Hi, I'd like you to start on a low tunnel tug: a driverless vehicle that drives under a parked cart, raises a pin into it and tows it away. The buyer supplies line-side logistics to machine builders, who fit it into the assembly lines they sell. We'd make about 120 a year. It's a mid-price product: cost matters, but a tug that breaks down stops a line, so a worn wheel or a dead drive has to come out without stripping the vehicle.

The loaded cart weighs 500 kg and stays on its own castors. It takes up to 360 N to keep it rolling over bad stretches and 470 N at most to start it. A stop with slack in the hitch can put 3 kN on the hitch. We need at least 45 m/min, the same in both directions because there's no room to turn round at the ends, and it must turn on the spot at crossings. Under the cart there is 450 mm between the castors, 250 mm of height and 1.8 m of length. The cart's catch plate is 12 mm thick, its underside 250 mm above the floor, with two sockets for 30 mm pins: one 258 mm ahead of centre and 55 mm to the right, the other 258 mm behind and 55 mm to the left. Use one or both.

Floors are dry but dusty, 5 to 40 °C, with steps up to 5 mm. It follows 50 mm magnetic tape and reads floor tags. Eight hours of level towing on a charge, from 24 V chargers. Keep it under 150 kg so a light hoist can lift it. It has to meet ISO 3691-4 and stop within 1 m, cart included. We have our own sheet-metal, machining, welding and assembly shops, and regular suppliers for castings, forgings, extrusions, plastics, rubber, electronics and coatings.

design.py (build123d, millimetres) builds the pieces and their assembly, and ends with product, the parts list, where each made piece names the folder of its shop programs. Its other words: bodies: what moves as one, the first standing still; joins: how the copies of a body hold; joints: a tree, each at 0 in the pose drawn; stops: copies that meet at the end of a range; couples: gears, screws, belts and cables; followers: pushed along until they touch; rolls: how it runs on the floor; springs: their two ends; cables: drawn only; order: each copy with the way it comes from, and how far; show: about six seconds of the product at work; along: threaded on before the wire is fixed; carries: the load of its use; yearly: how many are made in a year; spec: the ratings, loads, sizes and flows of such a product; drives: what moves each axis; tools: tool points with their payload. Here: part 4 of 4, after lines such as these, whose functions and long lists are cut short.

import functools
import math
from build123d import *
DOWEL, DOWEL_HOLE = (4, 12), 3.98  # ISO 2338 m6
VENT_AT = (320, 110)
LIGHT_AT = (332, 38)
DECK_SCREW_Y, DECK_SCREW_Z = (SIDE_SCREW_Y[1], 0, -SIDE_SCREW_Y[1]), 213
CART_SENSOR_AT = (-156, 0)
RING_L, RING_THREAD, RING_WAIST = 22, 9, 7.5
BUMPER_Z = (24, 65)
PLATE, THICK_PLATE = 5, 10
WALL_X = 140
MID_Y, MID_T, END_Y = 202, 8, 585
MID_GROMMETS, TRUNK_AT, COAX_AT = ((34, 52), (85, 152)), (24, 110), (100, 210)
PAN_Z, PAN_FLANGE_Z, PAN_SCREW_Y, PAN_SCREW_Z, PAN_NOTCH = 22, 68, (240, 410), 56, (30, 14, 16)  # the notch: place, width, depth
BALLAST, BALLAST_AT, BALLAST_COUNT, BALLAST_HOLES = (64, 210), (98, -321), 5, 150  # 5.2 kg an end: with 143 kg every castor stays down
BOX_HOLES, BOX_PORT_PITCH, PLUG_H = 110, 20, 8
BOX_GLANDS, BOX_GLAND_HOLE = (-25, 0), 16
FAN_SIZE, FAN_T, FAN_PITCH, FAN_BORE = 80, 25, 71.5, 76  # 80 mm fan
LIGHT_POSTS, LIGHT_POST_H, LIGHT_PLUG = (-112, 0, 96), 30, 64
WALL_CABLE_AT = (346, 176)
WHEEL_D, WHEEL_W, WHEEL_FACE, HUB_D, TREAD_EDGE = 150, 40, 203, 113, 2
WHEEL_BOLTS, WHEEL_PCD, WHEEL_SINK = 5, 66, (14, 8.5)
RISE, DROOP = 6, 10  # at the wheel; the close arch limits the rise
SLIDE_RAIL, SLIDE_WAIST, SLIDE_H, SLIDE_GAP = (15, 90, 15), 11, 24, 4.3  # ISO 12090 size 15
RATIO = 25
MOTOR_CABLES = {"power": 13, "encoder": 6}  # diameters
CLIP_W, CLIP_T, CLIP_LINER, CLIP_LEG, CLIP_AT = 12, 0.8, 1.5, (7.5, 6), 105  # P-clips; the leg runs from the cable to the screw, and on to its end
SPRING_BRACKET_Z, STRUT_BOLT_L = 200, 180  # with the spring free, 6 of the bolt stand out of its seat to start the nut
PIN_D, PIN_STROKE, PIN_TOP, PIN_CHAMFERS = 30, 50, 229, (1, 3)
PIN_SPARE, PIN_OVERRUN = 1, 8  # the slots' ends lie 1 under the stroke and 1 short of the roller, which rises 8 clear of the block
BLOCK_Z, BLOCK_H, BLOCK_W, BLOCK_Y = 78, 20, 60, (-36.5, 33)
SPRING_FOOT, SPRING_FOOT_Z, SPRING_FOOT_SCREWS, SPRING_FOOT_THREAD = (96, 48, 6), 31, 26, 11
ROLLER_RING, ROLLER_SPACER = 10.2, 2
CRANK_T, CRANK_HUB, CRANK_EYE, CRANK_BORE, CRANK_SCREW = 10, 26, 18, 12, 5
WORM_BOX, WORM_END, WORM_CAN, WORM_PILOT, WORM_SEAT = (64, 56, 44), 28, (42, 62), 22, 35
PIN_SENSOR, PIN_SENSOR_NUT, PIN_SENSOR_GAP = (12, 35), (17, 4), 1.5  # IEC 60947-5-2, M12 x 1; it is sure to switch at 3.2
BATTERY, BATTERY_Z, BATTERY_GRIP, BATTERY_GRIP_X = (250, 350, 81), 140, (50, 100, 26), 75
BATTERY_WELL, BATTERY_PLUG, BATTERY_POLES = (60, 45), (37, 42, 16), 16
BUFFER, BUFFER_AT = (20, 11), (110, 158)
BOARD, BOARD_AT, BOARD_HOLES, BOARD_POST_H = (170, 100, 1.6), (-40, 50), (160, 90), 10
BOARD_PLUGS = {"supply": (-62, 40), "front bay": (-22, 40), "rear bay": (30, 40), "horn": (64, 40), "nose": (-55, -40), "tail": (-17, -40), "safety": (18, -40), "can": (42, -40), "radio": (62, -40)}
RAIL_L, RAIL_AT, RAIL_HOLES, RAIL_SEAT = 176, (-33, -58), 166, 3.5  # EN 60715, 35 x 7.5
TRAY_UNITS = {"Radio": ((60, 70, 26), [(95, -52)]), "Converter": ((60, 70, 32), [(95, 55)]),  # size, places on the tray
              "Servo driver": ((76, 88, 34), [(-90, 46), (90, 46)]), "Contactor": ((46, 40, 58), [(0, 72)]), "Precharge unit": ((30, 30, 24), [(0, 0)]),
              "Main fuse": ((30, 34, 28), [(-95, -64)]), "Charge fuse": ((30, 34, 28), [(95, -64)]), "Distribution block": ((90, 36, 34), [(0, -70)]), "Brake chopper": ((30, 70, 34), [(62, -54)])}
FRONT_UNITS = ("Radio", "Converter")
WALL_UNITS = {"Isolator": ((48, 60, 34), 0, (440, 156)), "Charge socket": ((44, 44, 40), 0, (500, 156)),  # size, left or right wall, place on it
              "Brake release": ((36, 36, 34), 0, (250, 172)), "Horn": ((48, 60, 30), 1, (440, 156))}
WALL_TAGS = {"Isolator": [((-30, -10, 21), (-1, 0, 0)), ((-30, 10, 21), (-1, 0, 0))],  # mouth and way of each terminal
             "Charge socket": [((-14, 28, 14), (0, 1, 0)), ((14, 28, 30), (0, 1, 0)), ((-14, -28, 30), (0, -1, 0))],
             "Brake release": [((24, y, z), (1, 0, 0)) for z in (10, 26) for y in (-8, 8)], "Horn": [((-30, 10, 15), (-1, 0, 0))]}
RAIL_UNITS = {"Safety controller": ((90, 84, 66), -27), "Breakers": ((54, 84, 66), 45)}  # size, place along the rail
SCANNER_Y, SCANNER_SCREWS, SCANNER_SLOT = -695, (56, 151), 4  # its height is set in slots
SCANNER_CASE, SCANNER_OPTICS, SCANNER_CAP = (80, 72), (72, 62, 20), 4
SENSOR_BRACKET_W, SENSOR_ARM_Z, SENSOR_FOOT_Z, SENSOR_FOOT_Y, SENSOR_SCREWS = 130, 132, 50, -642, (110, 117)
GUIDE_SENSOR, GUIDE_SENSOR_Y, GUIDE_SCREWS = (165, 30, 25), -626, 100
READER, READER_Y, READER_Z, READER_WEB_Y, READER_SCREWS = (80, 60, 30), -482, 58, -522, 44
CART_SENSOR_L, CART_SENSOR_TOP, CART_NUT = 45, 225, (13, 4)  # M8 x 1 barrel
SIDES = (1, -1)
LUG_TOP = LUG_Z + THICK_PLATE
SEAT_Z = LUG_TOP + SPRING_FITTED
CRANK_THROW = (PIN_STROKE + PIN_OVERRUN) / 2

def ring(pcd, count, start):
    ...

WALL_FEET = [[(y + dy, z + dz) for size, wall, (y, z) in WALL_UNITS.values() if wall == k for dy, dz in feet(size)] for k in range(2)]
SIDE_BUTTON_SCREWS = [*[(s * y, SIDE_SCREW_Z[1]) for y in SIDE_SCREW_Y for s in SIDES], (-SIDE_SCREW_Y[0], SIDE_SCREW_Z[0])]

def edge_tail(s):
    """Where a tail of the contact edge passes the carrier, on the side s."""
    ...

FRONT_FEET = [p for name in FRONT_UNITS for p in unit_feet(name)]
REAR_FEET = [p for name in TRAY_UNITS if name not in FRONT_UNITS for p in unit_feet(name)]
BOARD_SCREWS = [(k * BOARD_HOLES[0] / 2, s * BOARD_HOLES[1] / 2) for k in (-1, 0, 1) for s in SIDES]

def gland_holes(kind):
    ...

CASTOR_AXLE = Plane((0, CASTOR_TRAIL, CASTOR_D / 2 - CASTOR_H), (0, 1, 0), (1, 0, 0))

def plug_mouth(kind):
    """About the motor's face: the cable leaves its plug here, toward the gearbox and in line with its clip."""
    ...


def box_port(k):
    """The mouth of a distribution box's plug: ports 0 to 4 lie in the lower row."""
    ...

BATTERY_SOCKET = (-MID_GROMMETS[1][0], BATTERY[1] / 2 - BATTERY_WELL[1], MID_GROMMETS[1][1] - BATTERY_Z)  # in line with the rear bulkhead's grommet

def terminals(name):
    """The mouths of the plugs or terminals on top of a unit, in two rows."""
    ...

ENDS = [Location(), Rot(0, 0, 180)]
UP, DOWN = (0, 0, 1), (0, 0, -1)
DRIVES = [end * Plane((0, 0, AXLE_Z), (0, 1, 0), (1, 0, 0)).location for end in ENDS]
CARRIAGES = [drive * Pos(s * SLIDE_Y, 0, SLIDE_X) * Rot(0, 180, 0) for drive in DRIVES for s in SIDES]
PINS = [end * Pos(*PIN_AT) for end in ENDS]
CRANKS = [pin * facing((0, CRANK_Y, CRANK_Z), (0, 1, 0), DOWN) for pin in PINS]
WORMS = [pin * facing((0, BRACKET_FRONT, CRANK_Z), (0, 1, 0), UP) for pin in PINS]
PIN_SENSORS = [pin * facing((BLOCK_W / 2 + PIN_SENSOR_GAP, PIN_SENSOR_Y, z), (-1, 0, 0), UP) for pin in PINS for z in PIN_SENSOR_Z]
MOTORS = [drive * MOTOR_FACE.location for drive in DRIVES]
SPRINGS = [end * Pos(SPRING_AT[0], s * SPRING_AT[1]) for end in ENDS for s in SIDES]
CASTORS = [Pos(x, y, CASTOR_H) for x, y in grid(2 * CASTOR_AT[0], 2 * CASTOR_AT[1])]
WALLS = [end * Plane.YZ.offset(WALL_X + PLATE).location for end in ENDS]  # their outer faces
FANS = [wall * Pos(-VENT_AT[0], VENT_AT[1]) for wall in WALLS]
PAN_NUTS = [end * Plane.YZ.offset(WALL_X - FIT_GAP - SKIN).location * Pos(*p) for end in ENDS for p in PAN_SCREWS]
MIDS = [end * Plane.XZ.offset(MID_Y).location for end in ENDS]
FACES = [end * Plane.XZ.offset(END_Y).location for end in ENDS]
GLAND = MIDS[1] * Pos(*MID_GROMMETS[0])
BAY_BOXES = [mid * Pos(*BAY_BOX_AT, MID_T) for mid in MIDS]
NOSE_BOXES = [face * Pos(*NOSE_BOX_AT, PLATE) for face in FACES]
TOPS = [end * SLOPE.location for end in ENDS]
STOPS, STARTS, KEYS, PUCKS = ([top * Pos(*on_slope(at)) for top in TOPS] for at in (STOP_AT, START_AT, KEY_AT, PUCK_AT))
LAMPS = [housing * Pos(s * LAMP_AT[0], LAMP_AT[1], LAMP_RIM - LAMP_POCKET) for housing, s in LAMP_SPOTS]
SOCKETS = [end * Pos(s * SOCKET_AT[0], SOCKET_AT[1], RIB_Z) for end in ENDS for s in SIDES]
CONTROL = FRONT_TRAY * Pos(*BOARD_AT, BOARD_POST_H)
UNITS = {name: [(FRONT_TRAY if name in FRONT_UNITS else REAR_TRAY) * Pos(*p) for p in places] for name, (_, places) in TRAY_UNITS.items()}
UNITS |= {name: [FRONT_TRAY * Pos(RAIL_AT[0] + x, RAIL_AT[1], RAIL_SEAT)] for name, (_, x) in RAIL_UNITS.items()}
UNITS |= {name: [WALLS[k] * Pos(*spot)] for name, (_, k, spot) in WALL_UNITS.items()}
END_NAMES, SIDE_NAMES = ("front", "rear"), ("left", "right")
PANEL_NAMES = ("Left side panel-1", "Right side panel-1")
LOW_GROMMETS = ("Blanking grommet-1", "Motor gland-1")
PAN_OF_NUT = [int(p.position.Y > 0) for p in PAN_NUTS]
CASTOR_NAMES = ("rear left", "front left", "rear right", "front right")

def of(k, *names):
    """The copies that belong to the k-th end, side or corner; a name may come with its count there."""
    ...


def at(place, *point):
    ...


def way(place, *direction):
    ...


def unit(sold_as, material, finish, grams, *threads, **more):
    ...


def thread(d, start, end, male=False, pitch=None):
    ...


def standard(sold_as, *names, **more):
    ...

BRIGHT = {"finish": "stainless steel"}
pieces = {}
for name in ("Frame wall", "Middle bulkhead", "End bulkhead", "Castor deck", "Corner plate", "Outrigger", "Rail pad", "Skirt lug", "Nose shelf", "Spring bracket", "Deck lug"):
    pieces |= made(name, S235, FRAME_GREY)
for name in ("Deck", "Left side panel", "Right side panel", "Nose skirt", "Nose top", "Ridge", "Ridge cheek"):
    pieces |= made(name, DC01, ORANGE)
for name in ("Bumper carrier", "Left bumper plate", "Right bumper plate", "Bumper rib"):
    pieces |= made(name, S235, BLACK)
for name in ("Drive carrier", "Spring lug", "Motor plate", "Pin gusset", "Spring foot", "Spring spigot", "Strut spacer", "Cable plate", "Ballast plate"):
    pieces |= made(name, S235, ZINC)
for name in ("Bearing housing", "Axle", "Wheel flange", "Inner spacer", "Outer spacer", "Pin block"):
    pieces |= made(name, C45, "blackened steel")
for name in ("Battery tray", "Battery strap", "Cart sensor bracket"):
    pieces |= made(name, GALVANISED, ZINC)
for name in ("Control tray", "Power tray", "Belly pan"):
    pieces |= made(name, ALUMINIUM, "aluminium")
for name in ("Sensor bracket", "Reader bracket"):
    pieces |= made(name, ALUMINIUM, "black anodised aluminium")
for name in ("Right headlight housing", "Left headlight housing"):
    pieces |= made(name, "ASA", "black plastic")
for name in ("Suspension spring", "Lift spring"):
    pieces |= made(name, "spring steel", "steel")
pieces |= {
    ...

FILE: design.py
    "Edge socket": unit("safety edge junction socket, plain, two poles straight through", "pa6", "black plastic", 10, thread(6, (0, 0, 0), (0, 0, -15))),
    "Edge terminator": unit("safety edge terminator with 8.2 kilohm end resistor, no outlet", "pa6", "black plastic", 10, thread(6, (0, 0, 0), (0, 0, -15))),
    "Ring screw": unit("captive folding ring screw M10 x 22, waisted, 230 kg", "stainless steel 304", "stainless steel", 44, thread(10, (0, 0, RING_THREAD - RING_L), (0, 0, -RING_L), True)),
    **standard("BEARING 6204", "Wheel bearing outer", "Wheel bearing inner"), **standard("BEARING 626", "Roller outer", "Roller inner"),
    **standard("ISO4762 M8x20", "Pin screw"), **standard("ISO4762 M8x16", "Pin bracket screw"), **standard("ISO4762 M8x16", "Wheel screw", finish="blackened steel"), **standard("ISO4762 M8x12", "Castor screw", "Spigot screw"),
    **standard("ISO4762 M6x30", "Gearbox screw"), **standard("ISO4762 M6x16", "Battery tray screw", "Roller screw"), **standard("ISO4762 M6x12", "Pan screw"), **standard("ISO4762 M6x10", "Bush screw", "Strap screw"),
    **standard("ISO4762 M5x40", "Pin motor screw"), **standard("ISO4762 M5x16", "Motor screw", "Carriage screw", "Slide screw", "Tray screw"), **standard("ISO4762 M5x6", "Chain screw"),
    **standard("ISO4762 M5x10", "Scanner screw", "Reader bracket screw"), **standard("ISO4762 M5x8", "Sensor bracket screw"),
    **standard("ISO4762 M4x35", "Fan screw"), **standard("ISO4762 M4x25", "Box screw"), **standard("ISO4762 M4x16", "Guide sensor screw", "Reader screw"),
    **standard("ISO4762 M4x8", "Control unit screw", "Power unit screw", "Wall unit screw"), **standard("ISO4762 M4x6", "Rail screw", "Cart bracket screw"),
    **standard("ISO4762 M3x6", "Board screw", "Light screw"), **standard(f"ISO2338 {DOWEL[0]}x{DOWEL[1]}", "Rail pin"), **standard("ISO7380 M6x12", "Cable plate screw"),
    **standard("ISO7380 M6x16", "Edge socket screw", **BRIGHT), **standard("ISO7380 M5x8", "Side screw", **BRIGHT), **standard("ISO7380 M4x8", "Nose top screw", **BRIGHT),
    **standard("ISO7380 M4x10", "Cup screw", **BRIGHT), **standard("ISO7380 M3x8", "Stop button screw", **BRIGHT), **standard("ISO7380 M3x6", "Tie screw", **BRIGHT), **standard("ISO7380 M5x6", "Clip screw"),
    **standard("ISO10642 M5x10", "Bumper screw", **BRIGHT), **standard("ISO10642 M5x16", "Spring foot screw"), **standard("ISO10642 M3x8", "Nose side screw", "Side corner screw", "Deck screw", **BRIGHT), **standard("ISO10642 M3x6", "Headlight screw", **BRIGHT),
    **standard("ISO4026 M5x6", "Crank set screw"), **standard("ISO10511 M4", "Guide sensor nut", "Reader nut"),
    **standard("ISO7380 M6x60", "Ballast screw"), **standard("ISO4032 M6", "Ballast nut"),
    **standard("CLINCH M6", "Lip nut", "Strap nut", "Pan nut"), **standard(f"FOOT {BUFFER[0]}x{BUFFER[1]}", "Battery buffer"),
    **standard("INSERT M3x4", "Headlight insert"),
    **standard(f"ISO4017 M10x{STRUT_BOLT_L}", "Spring rod"), **standard("ISO4032 M10", "Rod nut", "Preload nut"), **standard("ISO4035 M10", "Rod jam nut"),
}

bodies, joints, joins, stops, springs, couples, followers, drives = {"frame": ["Frame wall-1"]}, [], [], [], [], [], [], []


def moving(name, kind, on, copies, point, axis, **more):
    """A body, and the joint that carries it."""
    bodies[name] = copies
    joints.append({"name": name, "type": kind, "on": on, "moves": name, "at": point, "axis": axis, **more})


def join(how, first, *others):
    joins.extend([first, other, how] for other in others)


for k, side in enumerate(SIDE_NAMES):
    carrier, wheel, rotor = f"{side} carrier", f"{side} wheel", f"{side} rotor"
    moving(carrier, "slide", "frame", of(k, "Drive carrier", ("Spring lug", 2), ("Slide carriage", 2), ("Carriage screw", 8), "Bearing housing", ("Wheel bearing outer", 2), "Outer spacer", "Bearing circlip", "Gearbox case", ("Gearbox screw", 4),
                                         "Motor stator", "Motor brake", "Motor encoder", ("Motor screw", 4), "Cable plate", ("Cable plate screw", 2), "Motor cable clip", "Encoder cable clip", ("Clip screw", 2)),
           at(CARRIAGES[2 * k], 0, 0, SLIDE_RAIL[2] / 2), [0, 0, 1], range=[-DROOP, RISE])
    moving(wheel, "hinge", carrier, of(k, "Axle", "Wheel flange", "Flange key", ("Wheel bearing inner", 2), ("Inner spacer", 2), "Axle lock nut", "Axle key", "Gearbox output", "Wheel hub", "Wheel tread", ("Wheel screw", WHEEL_BOLTS)),
           at(DRIVES[k], 0, 0, WHEEL_FACE - WHEEL_W / 2), [1, 0, 0])
    moving(rotor, "hinge", carrier, of(k, "Motor rotor", "Gearbox pinion"), at(MOTORS[k], 0, 0, 0), [0, 1, 0])
    couples.append({"follows": rotor, "drive": wheel, "ratio": RATIO, "between": of(k, "Gearbox pinion", "Gearbox output"), "unit": True})
    drives.append({"joint": wheel, "by": of(k, "Motor stator", "Motor rotor"), "rated": 27, "peak": 38, "speed": 636, "brake": True})  # 1.27 N m x 25 x 0.85 at 21 A; its peak at the driver's 30 A; 50 m/min
    stops += [{"joint": carrier, "at": travel, "between": of(2 * k, "Spring lug", stop)} for travel, stop in ((-DROOP, "Droop washer"), (RISE, "Bump stop"))]
    for n in (2 * k, 2 * k + 1):
        springs.append({"copy": f"Suspension spring-{n + 1}", "from": [carrier, at(SPRINGS[n], 0, 0, LUG_TOP)], "to": ["frame", at(SPRINGS[n], 0, 0, SEAT_Z)]})
        join("press", *of(n, "Strut spacer", "Bump stop"))
        join("press", *of(n, "Rail pad", ("Rail pin", 2)))
        join("weld", *of(n, "Deck lug", "Weld nut"))
        join("glue", *of(n, "Light diffuser", ("Diffuser tape", 2)))
    join("weld", *of(k, "Drive carrier", ("Spring lug", 2)))
    join("press", *of(k, "Axle", "Wheel flange", ("Wheel bearing inner", 2)))
    join("snap", *of(k, "Bearing housing", "Bearing circlip"))
    join("overmould", *of(k, "Wheel tread", "Wheel hub"))
    join("weld", f"Frame wall-{k + 1}", *of(0, ("Middle bulkhead", 2), ("End bulkhead", 2), ("Castor deck", 2)), *of(k, ("Outrigger", 2), ("Rail pad", 2), "Skirt lug", ("Spring bracket", 2), ("Deck lug", 2)))
    join("snap", *of(k, "Frame wall", ("Wall grommet", 2)))
    join("snap", *of(k, "Middle bulkhead", "Bulkhead grommet", "Trunk grommet"), LOW_GROMMETS[k])
    join("snap", *of(k, "End bulkhead", "Coax grommet"))
    join("glue", PANEL_NAMES[k], *of(k, ("Diffuser tape", 4)))

for k, corner_name in enumerate(CASTOR_NAMES):
    moving(f"{corner_name} swivel", "hinge", "frame", of(k, "Castor fork"), at(CASTORS[k], 0, 0, 0), [0, 0, 1])
    moving(f"{corner_name} castor", "hinge", f"{corner_name} swivel", of(k, "Castor wheel"), at(CASTORS[k], *CASTOR_AXLE.origin), [1, 0, 0])

PIN_RANGE = [-PIN_SPARE, PIN_STROKE]
for k, end_name in enumerate(END_NAMES):
    pin, crank = f"{end_name} pin", f"{end_name} crank"
    moving(crank, "hinge", "frame", of(k, "Pin motor shaft", "Crank", "Crank set screw", "Roller spacer", "Roller inner", "Roller screw"), at(CRANKS[k], 0, 0, 0), way(CRANKS[k], *UP))
    moving(f"{end_name} roller", "hinge", crank, of(k, "Roller outer"), at(CRANKS[k], CRANK_THROW, 0, CRANK_T + ROLLER_SPACER), way(CRANKS[k], *UP))
    moving(pin, "slide", "frame", of(k, "Tow pin", "Pin block", "Pin screw", "Pin buffer", ("Guide screw", 2)) + of(2 * k, "Spring spigot"), at(PINS[k], 0, 0, PIN_TOP), [0, 0, 1], range=PIN_RANGE)
    moving(f"{end_name} stop button", "slide", "frame", of(k, "Stop button head"), at(STOPS[k], 0, 0, 0), way(STOPS[k], *DOWN), range=[0, 5])  # it latches, and a twist frees it
    moving(f"{end_name} start button", "slide", "frame", of(k, "Start button cap"), at(STARTS[k], 0, 0, 0), way(STARTS[k], *DOWN), range=[0, 3])
    moving(f"{end_name} fan", "hinge", "frame", of(k, "Fan rotor"), at(FANS[k], 0, 0, 0), way(FANS[k], *UP))
    followers.append({"joint": pin, "between": of(k, "Pin block", "Roller outer"), "toward": 1})
    drives.append({"joint": crank, "by": of(k, "Pin motor", "Pin motor shaft"), "rated": 6, "peak": 12, "speed": 120, "brake": True})
    springs.append({"copy": f"Lift spring-{k + 1}", "from": ["frame", at(PINS[k], 0, 0, SPRING_FOOT_Z)], "to": [pin, at(PINS[k], 0, 0, BLOCK_Z)]})
    stops += [{"joint": pin, "at": PIN_RANGE[0], "between": of(2 * k, "Guide screw") + of(k, "Pin bracket")}, {"joint": pin, "at": PIN_RANGE[1], "between": of(k, "Pin buffer", "Linear bush")}]
    join("press", *of(k, "Tow pin", "Pin buffer"))
    join("weld", *of(k, "Pin bracket", "Motor plate", ("Pin gusset", 2)))
    join("weld", *of(k, "Motor plate", ("Pin gusset", 2)))
    join("weld", *of(k, "End bulkhead", "Castor deck", ("Corner plate", 2)))
    join("weld", *of(k, "Castor deck", ("Corner plate", 2)))
    join("weld", *of(k, "Nose shelf", ("Corner plate", 2)))
    join("weld", *of(k, "Nose top", "Nose skirt", ("Ridge cheek", 2)))
    join("weld", *of(k, "Ridge", ("Ridge cheek", 2)))
    join("glue", *of(k, "Nose skirt", "Slot window"))
    join("press", *of(k, "Key switch", "Key switch cap"))  # the dust cap is pushed on, and hangs on a strap when open
    join("weld", *of(k, "Bumper carrier", "Left bumper plate", "Right bumper plate", "Bumper rib"))  # the rib is stitch-welded, 20 in every 60, not all along
    join("weld", *of(k, "Bumper rib", "Left bumper plate", "Right bumper plate"))
    join("glue", *of(k, "Bumper carrier", "Contact edge"))
    for i, hand in enumerate(("Right", "Left")):
        join("glue", f"{hand} headlight housing-{k + 1}", *of(2 * k + i, "Headlight lens"))
        join("press", f"{hand} headlight housing-{k + 1}", *of(2 * k + i, ("Headlight insert", 4)))  # melted in
join("weld", *of(0, "Deck", ("Deck cup", 4), "Deck key"))
join("glue", PANEL_NAMES[1], "Rating plate-1")
join("press", *of(0, "Battery tray", ("Lip nut", 4), ("Strap nut", 2)))  # clinched: the sheet flows into a groove of the shank
for k, pan in enumerate(PAN_OF_NUT):
    join("press", f"Belly pan-{pan + 1}", f"Pan nut-{k + 1}")
join("glue", *of(0, "Battery tray", ("Battery buffer", 4)))
join("glue", *of(0, "Battery strap", ("Battery pad", 2)))
join("clamp", "Mounting rail-1", *of(0, *RAIL_UNITS, ("Rail clamp", 2)))

# ---- Order of assembly


def put(copies, direction=None, travel=40):
    return {"put": copies, **({"from": list(direction), "travel": travel} if direction else {})}


def built(name, steps, *path):
    """A group that is built aside, and the moves that would take it out again."""
    return [{"group": name, "steps": steps}, {"put": [f"@{name}"], "path": [list(move) for move in path]}]


def frame_steps():
    steps = [put(["Frame wall-1"]), put(of(0, ("Middle bulkhead", 2)), (-1, 0, 0)), put(["Frame wall-2"], (-1, 0, 0)), *[put(of(k, "End bulkhead"), (0, -s, 0)) for k, s in enumerate(SIDES)], put(of(0, ("Castor deck", 2)), DOWN, 100)]
    for k, s in enumerate(SIDES):
        steps += [put(of(k, ("Rail pad", 2)), (s, 0, 0)), put(of(k, ("Outrigger", 2), ("Spring bracket", 2), "Skirt lug"), (s, 0, 0), 70), put([f"Corner plate-{k + 1}", f"Corner plate-{4 - k}"], (s, 0, 0))]
    for n in range(4):
        steps += built(f"deck lug {n + 1}", [put(of(n, "Deck lug")), put(of(n, "Weld nut"), DOWN)], (0, 0, 40))
    return steps + [put(of(k, "Nose shelf"), way(TOPS[k], *UP)) for k in range(2)]


def grommet_steps(k):
    return [put([*of(k, "Bulkhead grommet", "Trunk grommet"), LOW_GROMMETS[k]], way(MIDS[k], *UP)), put(of(k, "Coax grommet"), way(FACES[k], *DOWN)), put(of(k, ("Wall grommet", 2)), way(WALLS[k], *UP))]


def pan_steps(k):
    nuts = [put([f"Pan nut-{n + 1}"], way(PAN_NUTS[n], *DOWN)) for n, pan in enumerate(PAN_OF_NUT) if pan == k]
    ballast = [*[put(of(k * BALLAST_COUNT + n, "Ballast plate"), UP) for n in range(BALLAST_COUNT)], put(of(k, ("Ballast screw", 2)), DOWN, 70), put(of(k, ("Ballast nut", 2)), UP)]
    return built(f"{END_NAMES[k]} pan", [put(of(k, "Belly pan")), *nuts, *ballast], (0, 0, -100))


def pin_steps(k):
    back, front, name = way(PINS[k], 0, 1, 0), way(PINS[k], 0, -1, 0), END_NAMES[k]
    crank = [put(of(k, "Crank")), put(of(k, "Roller spacer"), back), put(of(k, "Roller inner", "Roller outer"), back), put(of(k, "Roller screw"), back)]
    sensors = [step for n in (2 * k, 2 * k + 1) for step in (put(of(n, "Pin sensor"), way(PINS[k], 1, 0, 0)), put(of(2 * n, "Pin sensor nut"), way(PINS[k], -1, 0, 0), 10), put(of(2 * n + 1, "Pin sensor nut"), way(PINS[k], 1, 0, 0)))]
    foot = [put(of(k, "Spring foot")), put(of(2 * k + 1, "Spring spigot"), UP), put(of(k, "Spigot screw"), UP), put(of(k, "Lift spring"), UP)]
    steps = [put(of(k, "Pin bracket")), *[put(of(2 * k + i, "Pin gusset"), way(PINS[k], s, 0, 0)) for i, s in enumerate(SIDES)], put(of(k, "Motor plate"), front), *sensors,
             put(of(k, "Pin motor", "Pin motor shaft"), front), put(of(k, ("Pin motor screw", 4)), front, 50),
             *built(f"{name} crank", crank, way(PINS[k], 0, 14, 0), (0, 0, -140)), put(of(k, "Crank set screw"), UP, 12),
             put(of(k, "Linear bush"), UP, 70), put(of(k, ("Bush screw", 4)), UP),
             *built(f"{name} block", [put(of(k, "Pin block")), put(of(k, "Pin buffer"), UP)], (0, 0, -110)), put(of(k, ("Guide screw", 2)), back), put(of(k, "Tow pin"), UP, 150),
             put(of(2 * k, "Spring spigot"), DOWN, 60), put(of(k, "Pin screw"), DOWN, 60),
             *built(f"{name} spring foot", foot, (0, 0, -70)), put(of(k, ("Spring foot screw", 4)), DOWN)]
    return [*built(f"{name} pin module", steps, way(PINS[k], 0, -8, 0), (0, 0, 210)), put(of(k, ("Pin bracket screw", 4)), front, 60)]


def drive_steps(k):
    out, inward, along, name = way(DRIVES[k], *UP), way(DRIVES[k], *DOWN), way(MOTORS[k], *UP), SIDE_NAMES[k]
    inner, outer = (of(2 * k + i, "Wheel bearing outer", "Wheel bearing inner") for i in range(2))
    hub = [put(of(k, "Bearing housing")), put(outer, inward, 60), put(of(k, "Outer spacer") + of(2 * k + 1, "Inner spacer"), inward, 50), put(inner, inward), put(of(k, "Bearing circlip"), inward, 20)]
    axle = [put(of(k, "Axle")), put(of(k, "Flange key"), way(DRIVES[k], 1, 0, 0), 20), put(of(k, "Wheel flange"), inward, 150), *built(f"{name} hub", hub, way(DRIVES[k], 0, 0, -130)),
            put(of(2 * k, "Inner spacer"), inward, 90), put(of(k, "Axle lock nut"), inward, 80), put(of(k, "Axle key"), way(DRIVES[k], 1, 0, 0), 20)]
    motor = [put(of(k, "Gearbox case", "Gearbox output", "Gearbox pinion")), put(of(k, "Motor stator", "Motor rotor", "Motor brake", "Motor encoder"), along, 80), put(of(k, ("Motor screw", 4)), along, 20),
             put(of(k, "Cable plate"), inward), put(of(k, ("Cable plate screw", 2)), inward), put(of(k, "Motor cable clip", "Encoder cable clip"), inward), put(of(k, ("Clip screw", 2)), inward)]
    steps = [put(of(k, "Drive carrier")), put(of(k, ("Spring lug", 2)), out), *[put(of(2 * k + i, "Slide rail", "Slide carriage"), out) for i in range(2)], put(of(k, ("Carriage screw", 8)), inward),
             *built(f"{name} axle", axle, way(DRIVES[k], 0, 0, 90)), *built(f"{name} gear motor", motor, way(DRIVES[k], 0, 0, -70)), put(of(k, ("Gearbox screw", 4)), out, 100)]
    for n in (2 * k, 2 * k + 1):  # each strut is built on its lug: the nut draws the free spring down on the bolt
        steps += [*built(f"strut bolt {n + 1}", [put(of(n, "Spring rod")), put(of(n, "Droop washer"), UP, 200), put(of(n, "Strut spacer"), UP, 200)], (0, 0, -200)),
                  *[put(of(n, piece), UP, 170) for piece in ("Bump stop", "Suspension spring", "Spring seat", "Preload nut", "Rod jam nut")]]
    return [put(of(k, ("Rail pin", 4)), out), *built(f"{name} drive", steps, (0, 0, -230)), put(of(k, ("Slide screw", 4)), out), put(of(k, ("Rod nut", 2)), UP)]


def wheel_steps(k):
    out = way(DRIVES[k], *UP)
    wheel = [put(of(k, "Wheel hub")), put(of(k, "Wheel tread"), out, 50)]
    return [*built(f"{SIDE_NAMES[k]} wheel", wheel, way(DRIVES[k], 0, 0, 60)), put(of(k, ("Wheel screw", WHEEL_BOLTS)), out)]


def fitting_steps(k):
    ahead, out = way(ENDS[k], 0, -1, 0), way(WALLS[k], *UP)
    sensors = [put(of(k, "Sensor bracket")), put(of(k, "Laser scanner"), ahead), put(of(k, ("Scanner screw", 2)), way(ENDS[k], 0, 1, 0), 20), put(of(k, "Guide sensor"), DOWN), put(of(k, ("Guide sensor screw", 2)), DOWN),
               put(of(k, ("Guide sensor nut", 2)), UP, 12)]
    return [put(of(k, ("Pan screw", 4)), out), put(of(k, "Bay box"), UP, 60), put(of(k, "Nose box"), ahead, 20), {"put": of(2 * k, ("Box screw", 2)), "path": [way(ENDS[k], 0, -30, 0), [0, 0, 50]]}, put(of(2 * k + 1, ("Box screw", 2)), ahead, 30),
            put(of(k, "Fan frame", "Fan rotor"), out, 60), put(of(k, "Fan guard"), out), put(of(k, ("Fan screw", 4)), out),
            put(of(k, "Discharge chain"), out, 60), put(of(k, "Chain screw"), out), put(of(k, ("Light post", 6)), out), put(of(k, ("Light board", 2)), out), put(of(k, ("Light screw", 6)), out),
            *built(f"{END_NAMES[k]} sensors", sensors, (0, 0, -190)), put(of(k, ("Sensor bracket screw", 2)), ahead, 20)]


def tray_steps():
    rail = [put(["Mounting rail-1"]), *[put([copy], (1, 0, 0), RAIL_L) for copy in ("Rail clamp-2", *of(0, *RAIL_UNITS), "Rail clamp-1")]]
    control = [put(["Control tray-1"]), *built("rail", rail, (0, 0, 40)), put(of(0, ("Rail screw", 2)), UP),
               put(of(0, ("Board post", len(BOARD_SCREWS))), UP), put(["Control board-1"], UP), put(of(0, ("Board screw", len(BOARD_SCREWS))), UP), put(of(0, *FRONT_UNITS), UP), put(of(0, ("Control unit screw", len(FRONT_FEET))), UP)]
    power = [put(["Power tray-1"]), put(of(0, *[(name, len(places)) for name, (_, places) in TRAY_UNITS.items() if name not in FRONT_UNITS]), UP), put(of(0, ("Power unit screw", len(REAR_FEET))), UP)]
    tray = [put(["Battery tray-1"]), put(of(0, ("Strap nut", 2)), DOWN), *[put(of(k, ("Lip nut", 2), ("Battery buffer", 2)), (-s, 0, 0)) for k, s in enumerate(SIDES)]]
    strap = [put(["Battery strap-1"]), put(of(0, ("Battery pad", 2)), DOWN)]
    return [put(of(0, ("Tray spacer", 8)), UP), *built("control", control, (0, 0, 130)), *built("power", power, (0, 0, 130)), put(of(0, ("Tray screw", 8)), UP),
            *[put([f"{name}-1"], (SIDES[k], 0, 0), 60) for name, (_, k, _) in WALL_UNITS.items()], *[put([f"Wall unit screw-{n + 1}"], (SIDES[n >= len(WALL_FEET[0])], 0, 0)) for n in range(2 * len(WALL_UNITS))],
            *built("battery tray", tray, (0, 0, 100)), *[put(of(k, ("Battery tray screw", 2)), (s, 0, 0), 20) for k, s in enumerate(SIDES)],
            put(["Battery-1"], UP, 100), *built("strap", strap, (0, 0, 100)), put(of(0, ("Strap screw", 2)), UP),
            *built("reader", [put(["Reader bracket-1"]), put(["Tag reader-1"], DOWN), put(of(0, ("Reader screw", 2)), DOWN), put(of(0, ("Reader nut", 2)), UP, 12)], (0, 0, -110)), put(of(0, ("Reader bracket screw", 2)), DOWN),
            *built("cart sensor", [put(["Cart sensor bracket-1"]), put(["Cart sensor-1"], UP), put(["Cart sensor nut-1"], UP), put(["Cart sensor nut-2"], DOWN, 30)], (0, 0, 70)), put(of(0, ("Cart bracket screw", 2)), (-1, 0, 0))]


def end_steps(k):
    normal, under, ahead, name = way(TOPS[k], *UP), way(TOPS[k], *DOWN), way(ENDS[k], 0, -1, 0), END_NAMES[k]
    hood = [put(of(k, "Ridge")), put(of(k, ("Ridge cheek", 2)), DOWN)]
    nose = [put(of(k, "Nose skirt")), put(of(k, "Nose top"), UP), *built(f"{name} ridge", hood, (0, 0, 60)), put(of(k, "Slot window"), way(ENDS[k], 0, 1, 0), 20)]
    for i, hand in enumerate(("Right", "Left")):
        n = 2 * k + i
        out = way(LAMPS[n], *UP)
        lamp = [put([f"{hand} headlight housing-{k + 1}"]), put(of(n, ("Headlight insert", 4)), out), put(of(n, "Headlight"), out), put(of(n, "Headlight nut", "Tie mount"), way(LAMPS[n], *DOWN)), put(of(n, "Tie screw"), out),
                put(of(n, "Headlight lens"), out)]
        nose += [*built(f"{name} {hand.lower()} headlight", lamp, way(LAMPS[n], 0, 0, -8), (0, 0, -100)), put(of(n, ("Headlight screw", 4)), out)]
    nose += [put(of(k, "Start button bezel", "Start button cap", "Key switch", "Key switch cap", "Antenna"), normal), put(of(k, ("Control nut", 2), "Antenna nut"), under, 20),
             put(of(k, "Stop button contacts", "Start button contacts", "Key switch contacts"), under, 30), put(of(k, ("Stop button screw", 4)), normal), put(of(k, "Stop button collar", "Stop button head"), normal)]
    bumper = [put(of(k, "Bumper carrier")), put(of(k, "Left bumper plate", "Right bumper plate"), UP, 70), put(of(k, "Bumper rib"), UP), put(of(k, "Contact edge"), ahead), put(of(k, "Edge socket", "Edge terminator"), DOWN), put(of(k, ("Edge socket screw", 2)), UP)]
    return [*built(f"{name} bumper", bumper, way(ENDS[k], 0, -200, 0)), *[put(of(2 * k + i, ("Bumper screw", 4)), way(ENDS[k], s, 0, 0)) for i, s in enumerate(SIDES)],
            *built(f"{name} nose", nose, way(TOPS[k], 0, 0, 170)), put(of(k, ("Nose top screw", 6)), normal), *[put(of(2 * k + i, ("Nose side screw", 2)), way(ENDS[k], s, 0, 0)) for i, s in enumerate(SIDES)]]


def skin_steps():
    steps = []
    for k, s in enumerate(SIDES):
        panel = [put([PANEL_NAMES[k]]), put(of(k, ("Diffuser tape", 4)), (-s, 0, 0)), put(of(k, ("Light diffuser", 2)), (-s, 0, 0)), *[put(["Rating plate-1"], (s, 0, 0))] * k]
        steps += [*built(f"{SIDE_NAMES[k]} side", panel, (40 * s, 0, 0)), put(of(k, ("Side screw", len(SIDE_BUTTON_SCREWS)), ("Side corner screw", 2)), (s, 0, 0))]
    deck = [put(["Deck-1"]), put(of(0, ("Deck cup", 4), "Deck key"), DOWN)]
    return [*steps, *built("deck", deck, (0, 0, 60)), put(of(0, ("Ring screw", 4), ("Cup screw", 4)), UP), *[put(of(k, ("Deck screw", len(DECK_SCREW_Y))), (s, 0, 0)) for k, s in enumerate(SIDES)]]


order = [*frame_steps(), *grommet_steps(0), *grommet_steps(1),
         *[put(of(k, "Castor plate", "Castor fork", "Castor wheel"), DOWN, 110) for k in range(4)], put(of(0, ("Castor screw", 16)), DOWN, 110),
         *pin_steps(0), *pin_steps(1), *pan_steps(0), *pan_steps(1), *drive_steps(0), *drive_steps(1), *wheel_steps(0), *wheel_steps(1),
         *fitting_steps(0), *fitting_steps(1), *tray_steps(), *end_steps(0), *end_steps(1), *skin_steps()]

# ---- Harness
# Battery rail, 24 V, 47 A, 65 A peak: battery (80 A fuse inside) > its plug > 60 A main fuse > isolator > distribution block; 10 mm2, red for plus and blue for minus.
# Charging, 30 A: main fuse > 40 A charge fuse > charge socket > the block's minus, 6 mm2 each way. It works with the isolator off.
# Drive rail, 24 V, 2 x 21 A, 2 x 30 A peak: block > contactor > servo drivers, 4 mm2. The precharge unit lies across the contactor, and fills the drivers before it closes.
#   The brake chopper hangs on the left driver's second pair of bus terminals, 4 mm2, so it serves both drivers with the contactor open or the pack full; a stop with the cart gives 220 J, 320 W at most.
#   Each driver feeds its motor and brake by one shielded chain cable, 3 x 4 + 2 x 0.5 mm2, 13 across, and reads its encoder and Hall sensors by a shielded one, 6 across.
#   Both are clipped to the gear motor and gripped in the rear bulkhead, and hang slack between.
#   The drivers' logic is fed with their CAN lead from the control board, so they keep their counts when the contactor is open.
# Control rail, 24 V, 5 A: the block's 10 A way > 10 A breaker > converter > 6 A breaker > control board, and > 4 A breaker > safety controller; a comb links the inputs of these two.
#   Its 0 V runs from the block to the converter, and from there to board and safety controller. The board makes 5 V, 0.5 A and 3.3 V, 0.2 A. No two of its sockets are alike.
# Pin motors (1.2 A, held to 2.4 A by their bridges): the board's two bridges > bay boxes. A park switch in each motor closes at both dead centres of its crank,
#   so a pin that is held down waits on its spring; two inductive sensors report the pin itself. These, cart sensor, tag reader, fans and light boards (own 0.5 A fuse): bay boxes.
#   It tows only with both pins up in the catch plate: cart and tug are then one body, and the wheels share the pull evenly. That asks a friction of 0.33 at 360 N, and 0.44 at 470 N.
# Scanners, guide sensors, contact edges, headlights and each nose's loom (stop, start, key): nose boxes, each with one lead to the board and one to the safety controller.
#   Each edge has one 8.2 kilohm resistor, in the terminator at its far end: lead > plain socket > edge > terminator.
#   Each antenna has unbroken 50 ohm coax to an SMA socket of the radio. The leads of a nose lie in service loops, and are plugged with it lifted.
# Safety controller, 19 of 20 inputs: stop buttons 4, scanners 4, start buttons 2, keys 2, field requests 2 (high-side outputs of the board), mirror contact 1, charge pilot 2, brake release 2;
#   and both contact edges and both encoders on inputs of their own. 10 of 12 PNP outputs: stop ramp, torque-off 2, contactor, precharge, field choice 4, and state to the board.
#   Its relay output switches the pin bridges' supply, which goes out and back on pins 1 and 3 of the board's safety socket.
#   A scanner, stop button or key has the drivers ramp down at 0.6 m/s2 (friction 0.36; 1.4 s and 0.58 m from full speed with the cart); 1.5 s after the trip, torque-off follows and the brakes close.
#   A contact edge takes the torque off and closes the brakes at once.
#   Stop buttons, edges, keys, a charge plug and the brake release drop the pin bridges' supply at once and the contactor after the same 1.5 s, until a start button resets it.
#   The board asks for a field set (ahead, astern, turning, docking); the controller grants it only if the encoders show that way. The leading field reaches 1.2 m.
#   It sets the field on two complementary pairs: a broken or shorted core gives a code that is not valid, and the scanner stops the vehicle.
#   Only the docking field is cut back so far that the edge is the guard, and it is granted only under 0.05 m/s: 3 mm to switch, 3 in the 60 ms until the brakes bite, and 2 to stop make 8 of the edge's 12.
# Brake release: the block's 3 A way > switch > both drivers' release inputs. It frees a stopped vehicle for pushing, from the battery or from a charger.

cables = []


def cable(d, *corners, finish="black rubber", place=ENDS[0], first=("frame", 0)):
    """A cable along straight runs, bent at over three diameters; its first points may ride on another body."""
    spots = [Vector(at(place, *c)) for c in corners]
    runs = [b - a for a, b in zip(spots, spots[1:])]
    ways = [run.normalized() for run in runs]
    through = [(spots[0], ways[0])]
    for spot, before, after in zip(spots[1:], ways, ways[1:]):
        back = 3.3 * d * math.tan(math.radians(before.get_angle(after) / 2))
        through += [(spot - before * back, before), (spot + after * back, after)]
    through.append((spots[-1], ways[-1]))
    body, count = first
    cables.append({"d": d, "finish": finish, "through": [[body if k < count else "frame", [round(v, 2) for v in p], [round(v, 4) for v in w]] for k, (p, w) in enumerate(through)]})


def terminal(name, k, copy=0):
    return at(UNITS[name][copy], *terminals(name)[k])


def tag(name, k, reach):
    """Straight out of a terminal of a unit on the wall."""
    mouth, out = (Vector(v) for v in WALL_TAGS[name][k])
    return [at(UNITS[name][0], *(mouth + out * n)) for n in (0, reach)]


def through_wall(dy, dz, *xs, end=1):
    """Points in line with a wall's rear grommet, or its front one."""
    return [(x, end * WALL_CABLE_AT[0] + dy, WALL_CABLE_AT[1] + dz) for x in xs]

def plug(name, dy=0):
    x, y = BOARD_PLUGS[name]
    return at(CONTROL, x, y + dy, BOARD[2])


def down_to(point, z):
    return [(point[0], point[1], z), point]


def up_from(point, z):
    return down_to(point, z)[::-1]


def into(box, k, reach):
    """Straight into a box's port."""
    x, y, z = box_port(k)
    return [at(box, x, y, z + reach), at(box, x, y, z)]


def behind(k, gland, reach):
    """Out of a rear gland of a nose box."""
    return [at(NOSE_BOXES[k], BOX_GLANDS[gland], 0, -PLATE - PLUG_H - n) for n in (0, reach)]


def trunk(k, rear, front):
    """Down in the rear bay, between the gearboxes, and up in the front bay: the k-th place in the trunk grommets; rear and front give the distance and the height of each rise."""
    dx, dz = [*ring(34, 7, 90), *ring(13, 3, 90)][k]
    x, z = TRUNK_AT[0], TRUNK_AT[1] + dz
    return [(dx - x, *rear), (dx - x, rear[0], z), (dx - x, MID_Y - 14, z), (dx, CLIP_AT + 15, z), (dx, -CLIP_AT - 15, z), (dx + x, 14 - MID_Y, z), (dx + x, -front[0], z), (dx + x, -front[0], front[1])]


RED, BLUE, YELLOW, GREEN, PURPLE = "red rubber", "blue rubber", "yellow rubber", "green rubber", "purple rubber"
for end in ENDS:
    nose, bay, lead = NOSE_BOXES[0], BAY_BOXES[0], functools.partial(cable, place=end)
    lead(3, *[at(KEYS[0], 0, 0, z) for z in (-42, -54)], *[at(STARTS[0], 0, 0, z) for z in (-54, -42)])
    lead(3, at(STARTS[0], 18, 0, -30), at(STARTS[0], 31, 0, -30), at(STOPS[0], 5, 19, -30))
    lead(6, at(STOPS[0], 0, 0, -47), at(STOPS[0], 0, 0, -101), (-83, -615, 88), (-68, -620, 167), (-20, -661, 181), *into(nose, 5, 38), finish=YELLOW)
    lead(4, at(LAMPS[0], 0, 0, -24), at(LAMPS[0], 0, 0, -47), (-134, -666, 80), (-139, -623, 80), (-107, -630, 141), (-41, -641, 150), *into(nose, 0, 29))
    lead(4, at(LAMPS[1], 0, 0, -24), at(LAMPS[1], 0, 0, -45), (125, -668, 75), (130, -632, 75), *into(nose, 4, 17))
    lead(5, (SCANNER_CASE[0] / 2, SCANNER_Y - 20, 145), (SENSOR_BRACKET_W / 2 + 10, SCANNER_Y - 20, 145), *into(nose, 2, 35), finish=YELLOW)
    lead(4, (GUIDE_SENSOR[0] / 2, GUIDE_SENSOR_Y, 38), (97, GUIDE_SENSOR_Y, 38), (95, -652, 126), *into(nose, 3, 20))
    lead(4, at(SOCKETS[0], -10, 0, -12), at(SOCKETS[0], -31, 0, -12), (152, -643, 54), (143, -648, 171), *into(nose, 9, 20), finish=YELLOW)
    for socket, s in zip(SOCKETS, SIDES):
        tail = Pos(0, 0, BUMPER_Z[0]) * edge_tail(s).location
        lead(3, at(tail, 0, 0, 0), at(tail, 0, 0, -12), at(socket, -6 * s, -8, -12), finish=YELLOW)
    lead(5, *up_from(at(WORMS[0], WORM_END, 0, -WORM_BOX[2] / 2), 183), (-4, -314, 197), *into(bay, 1, 46))
    lead(3.5, *[at(PIN_SENSORS[0], 0, 0, -PIN_SENSOR[1] - n) for n in (0, 45)], (60, -272, 150), *into(bay, 0, 30))
    lead(3.5, *[at(PIN_SENSORS[1], 0, 0, -PIN_SENSOR[1] - n) for n in (0, 13)], (31, -250, 190), *into(bay, 5, 15))
    fan = (WALL_X + PLATE + FAN_T - 2, 4 - WALL_CABLE_AT[0], VENT_AT[1] + FAN_SIZE / 2)
    lead(3, fan, *through_wall(4, -6, fan[0], 130, end=-1), *into(bay, 4, 28))
    y, board_x = -LIGHT_AT[0] - LIGHT_PLUG, WALL_X + PLATE + LIGHT_POST_H
    lead(3.5, (board_x, y, LIGHT_AT[1]), (158, y, LIGHT_AT[1]), (160, -384, 101), *through_wall(-9, -7, 164, 103, end=-1), *into(bay, 3, 30))
    lead(3.5, (-board_x, y, LIGHT_AT[1]), (-159, y, LIGHT_AT[1]), (-164, -367, 101), *through_wall(4, -11, -157, -96, end=-1), (-40, -346, 196), (37, -307, 205), *into(bay, 2, 48))

cable(4, *up_from((PAN_NOTCH[0], READER_Y + 24, READER_Z), 91), (PAN_NOTCH[0], -419, 91), (63, -352, 97), (83, -339, 208), *into(BAY_BOXES[0], 6, 52))
cable(3, *up_from((*CART_SENSOR_AT, CART_SENSOR_TOP - CART_SENSOR_L), 165), (-148, 68, 164), (-147, 135, 169), (-151, 154, 216), (-147, 232, 222), (-169, 285, 190),
      *through_wall(-7, 9, -174, -102), *into(BAY_BOXES[1], 6, 52))


def motor_cable(k, kind, turn_y, loop, hole, gland_y, bay, z_over, socket):
    """From a motor's plug through its clip, round a slack loop, and through the gland in the rear bulkhead to its driver."""
    x, y, z = at(MOTORS[k], *plug_mouth(kind))
    hole_x, _, hole_z = at(GLAND, *gland_holes(kind)[hole])
    cable(MOTOR_CABLES[kind], (x, y, z), (x, turn_y, z), *loop, *[(hole_x, y, hole_z) for y in gland_y], bay, *down_to(terminal("Servo driver", socket, 1 - k), z_over),
          first=(f"{SIDE_NAMES[k]} carrier", 3 - k), finish="orange rubber" if kind == "power" else GREEN)


motor_cable(0, "power", -90, [(15, 105, 37)], 1, (190, 329), (24, 363, 215), 208, 0)
motor_cable(0, "encoder", -90, [(17, 61, 71), (0, 140, 50)], 1, (192, 293), (41, 380, 161), 183, 1)
motor_cable(1, "power", 48, [(56, 58, 60), (67, 132, 59)], 0, (165, 314), (-72, 360, 179), 217, 4)
motor_cable(1, "encoder", 76, [(15, 86, 82), (8, 121, 79)], 0, (185, 245), (-65, 370, 131), 192, 3)

# Battery rail and charging
plus, minus = ([(BATTERY_SOCKET[0] + s * BATTERY_POLES / 2, y, BATTERY_Z + BATTERY_SOCKET[2]) for y in (BATTERY_SOCKET[1] + BATTERY_PLUG[1], reach)] for s, reach in ((-1, 250), (1, 252)))
cable(7, *plus, (-118, 292, 100), (-117, 333, 123), (-119, 351, 188), *down_to(terminal("Main fuse", 0), 184), finish=RED)
cable(7, *minus, (-92, 289, 95), (-82, 338, 110), (-84, 343, 191), *down_to(terminal("Distribution block", 0), 184), finish=BLUE)
cable(7, *up_from(terminal("Main fuse", 1), 187), (-38, 374, 167), *through_wall(5, -7, 75, 151), *tag("Isolator", 0, 40)[::-1], finish=RED)
cable(7, *tag("Isolator", 1, 28), *through_wall(9, 9, 166, 119), *down_to(terminal("Distribution block", 11), 202), finish=RED)
cable(6, *up_from(terminal("Main fuse", 3), 189), (1, 434, 174), *down_to(terminal("Charge fuse", 2), 199), finish=RED)
cable(6, *tag("Charge socket", 1, 33), (177, 434, 210), *through_wall(-7, 7, 187, 107), *down_to(terminal("Charge fuse", 1), 175), finish=RED)
cable(6, *tag("Charge socket", 0, 26), (171, 405, 210), *through_wall(3, 13, 169, 80), *down_to(terminal("Distribution block", 5), 190), finish=BLUE)
cable(3, *tag("Charge socket", 2, 14), (186, 301, 112), *tag("Brake release", 2, 18)[::-1], finish=YELLOW)
cable(4, *tag("Brake release", 0, 31), *through_wall(10, -3, 157, 99), *down_to(terminal("Distribution block", 10), 175), finish=RED)
cable(4, *tag("Brake release", 1, 30), *through_wall(-8, 1, 155, 127), (126, 423, 187), *down_to(terminal("Servo driver", 4, 1), 179))

# Leads from top to top: diameter, both ends, the height over each, and colour
for d, start, stop, start_z, stop_z, colour in (
        (7, terminal("Distribution block", 9), terminal("Contactor", 2), 208, 211, RED), (4, terminal("Precharge unit", 2), terminal("Contactor", 1), 192, 200, RED),
        (5, terminal("Contactor", 3), terminal("Servo driver", 9, 0), 202, 196, RED), (5, terminal("Contactor", 5), terminal("Servo driver", 5, 1), 205, 194, RED),
        (5, terminal("Distribution block", 1), terminal("Servo driver", 2, 0), 192, 182, BLUE), (5, terminal("Distribution block", 4), terminal("Servo driver", 2, 1), 202, 202, BLUE),
        (5, terminal("Servo driver", 8, 1), terminal("Brake chopper", 2), 176, 185, RED), (5, terminal("Servo driver", 9, 1), terminal("Brake chopper", 3), 176, 220, BLUE),
        (4, terminal("Contactor", 4), terminal("Servo driver", 8, 0), 205, 205, YELLOW), (4, terminal("Servo driver", 7, 0), terminal("Servo driver", 6, 1), 218, 210, YELLOW),
        (4, terminal("Servo driver", 6, 0), terminal("Servo driver", 3, 1), 189, 189, PURPLE), (4, terminal("Servo driver", 5, 0), terminal("Servo driver", 7, 1), 224, 218, GREEN),
        (4, terminal("Breakers", 2), terminal("Converter", 3), 212, 190, RED), (4, terminal("Converter", 2), terminal("Breakers", 1), 201, 212, RED), (3, terminal("Breakers", 3), terminal("Safety controller", 10), 218, 211, RED),
        (3, terminal("Breakers", 4), plug("supply", -2.75), 206, 185, RED), (3, terminal("Converter", 4), plug("supply", 2.75), 170, 203, BLUE), (3, terminal("Converter", 0), terminal("Safety controller", 5), 212, 206, BLUE),
        (5, terminal("Safety controller", 6), plug("safety"), 215, 199, YELLOW), (4, terminal("Radio", 4), plug("radio"), 166, 163, "black rubber")):
    cable(d, *up_from(start, start_z), *down_to(stop, stop_z), finish=colour)

cable(3, *tag("Horn", 0, 42), *through_wall(-9, 6, -160, -108, end=-1), *down_to(plug("horn"), 168))
cable(6, *behind(0, 0, 58), (43, -473, 158), *down_to(plug("nose"), 174))
cable(7, *behind(0, 1, 27), (61, -546, 222), *down_to(terminal("Safety controller", 4), 221), finish=YELLOW)
cable(8, *into(BAY_BOXES[0], 7, 37)[::-1], (74, -350, 196), *down_to(plug("front bay"), 182))


def coax(k, reach):
    """From an antenna round its service loop, and through the end bulkhead."""
    front = [at(PUCKS[0], 0, 0, -14), at(PUCKS[0], 0, 0, -31), (167, -653, 100), (170, -617, 100), (149, -605, 206), (COAX_AT[0], -603, COAX_AT[1]), (COAX_AT[0], reach - END_Y, COAX_AT[1])]
    return [at(ENDS[k], *p) for p in front]


cable(3, *coax(0, 35), *down_to(terminal("Radio", 3), 180))
cable(3, *coax(1, 43), (-70, 441, 223), *trunk(2, (329, 222), (329, 204)), *down_to(terminal("Radio", 5), 180))
cable(8, *into(BAY_BOXES[1], 7, 49)[::-1], *trunk(7, (283, 196), (310, 175)), *down_to(plug("rear bay"), 164))
cable(6, *behind(1, 0, 69), (-8, 446, 205), *trunk(8, (314, 167), (341, 181)), *down_to(plug("tail"), 175))
cable(7, *behind(1, 1, 26), (-32, 489, 211), *trunk(9, (315, 199), (319, 215)), *down_to(terminal("Safety controller", 11), 219), finish=YELLOW)
cable(4, *up_from(terminal("Distribution block", 8), 179), *trunk(4, (332, 177), (339, 205)), *down_to(terminal("Breakers", 5), 209), finish=RED)
cable(4, *up_from(terminal("Distribution block", 3), 179), *trunk(5, (325, 173), (343, 208)), *down_to(terminal("Converter", 7), 179), finish=BLUE)
cable(4, *up_from(terminal("Servo driver", 1, 0), 209), *trunk(3, (342, 201), (346, 163)), *down_to(plug("can"), 161), finish=PURPLE)
cable(4, *up_from(terminal("Servo driver", 0, 0), 217), *trunk(1, (277, 215), (276, 213)), *down_to(terminal("Safety controller", 7), 224), finish=GREEN)
cable(5, *up_from(terminal("Contactor", 0), 217), *trunk(0, (268, 222), (273, 223)), *down_to(terminal("Safety controller", 8), 214), finish=YELLOW)
cable(3, *tag("Brake release", 3, 34), *through_wall(-4, 14, 170, 57), *trunk(6, (309, 163), (275, 210)), *down_to(terminal("Safety controller", 9), 212), finish=YELLOW)

product = {
    "name": "Two-way tunnel tug AGV, 500 kg", "yearly": 120,
    "pieces": pieces, "bodies": bodies, "joins": joins, "joints": joints, "stops": stops, "couples": couples, "followers": followers, "springs": springs, "drives": drives,
    "tools": [{"on": f"Tow pin-{k + 1}", "at": at(PINS[k], 0, 0, PIN_TOP), "payload_kg": 0} for k in range(2)],  # no lifted payload: the 500 kg cart rolls on its own castors, and its pull stands under carries
    "rolls": {"along": [0, -1, 0], "wheels": [*[[f"{side} wheel", f"Wheel tread-{k + 1}"] for k, side in enumerate(SIDE_NAMES)], *[[f"{name} castor", f"Castor wheel-{k + 1}"] for k, name in enumerate(CASTOR_NAMES)]]},
    "carries": [{"on": ["Tow pin-1"], "newtons": 470, "way": [0, 1, 0]}],  # the greatest drawbar pull; 360 N steady
    "cables": cables, "order": order,
    "show": [{"light": True, "seconds": 0.4}, {"move": {"roll": 500}, "seconds": 1.4}, {"move": {"front crank": 180, "rear crank": 180}, "seconds": 1.3}, {"move": {"roll": 1200}, "seconds": 1.7},
             {"move": {"front crank": 360, "rear crank": 360}, "seconds": 1.3}, {"move": {"roll": 700}, "seconds": 1.2}],
    "spec": {"size": [406, 1606, 230], "grams": 143000,
             "volts": 24, "watts": 880, "run_hours": 8,  # 8 hours at the 176 W of level towing
             "loads": [{"on": "Tow pin-1", "newtons": 3000, "way": [0, 1, 0]}, {"joint": "left wheel", "newton_metres": 38}]},  # the shock of a cart that takes up its slack in a stop; the drive's peak
}
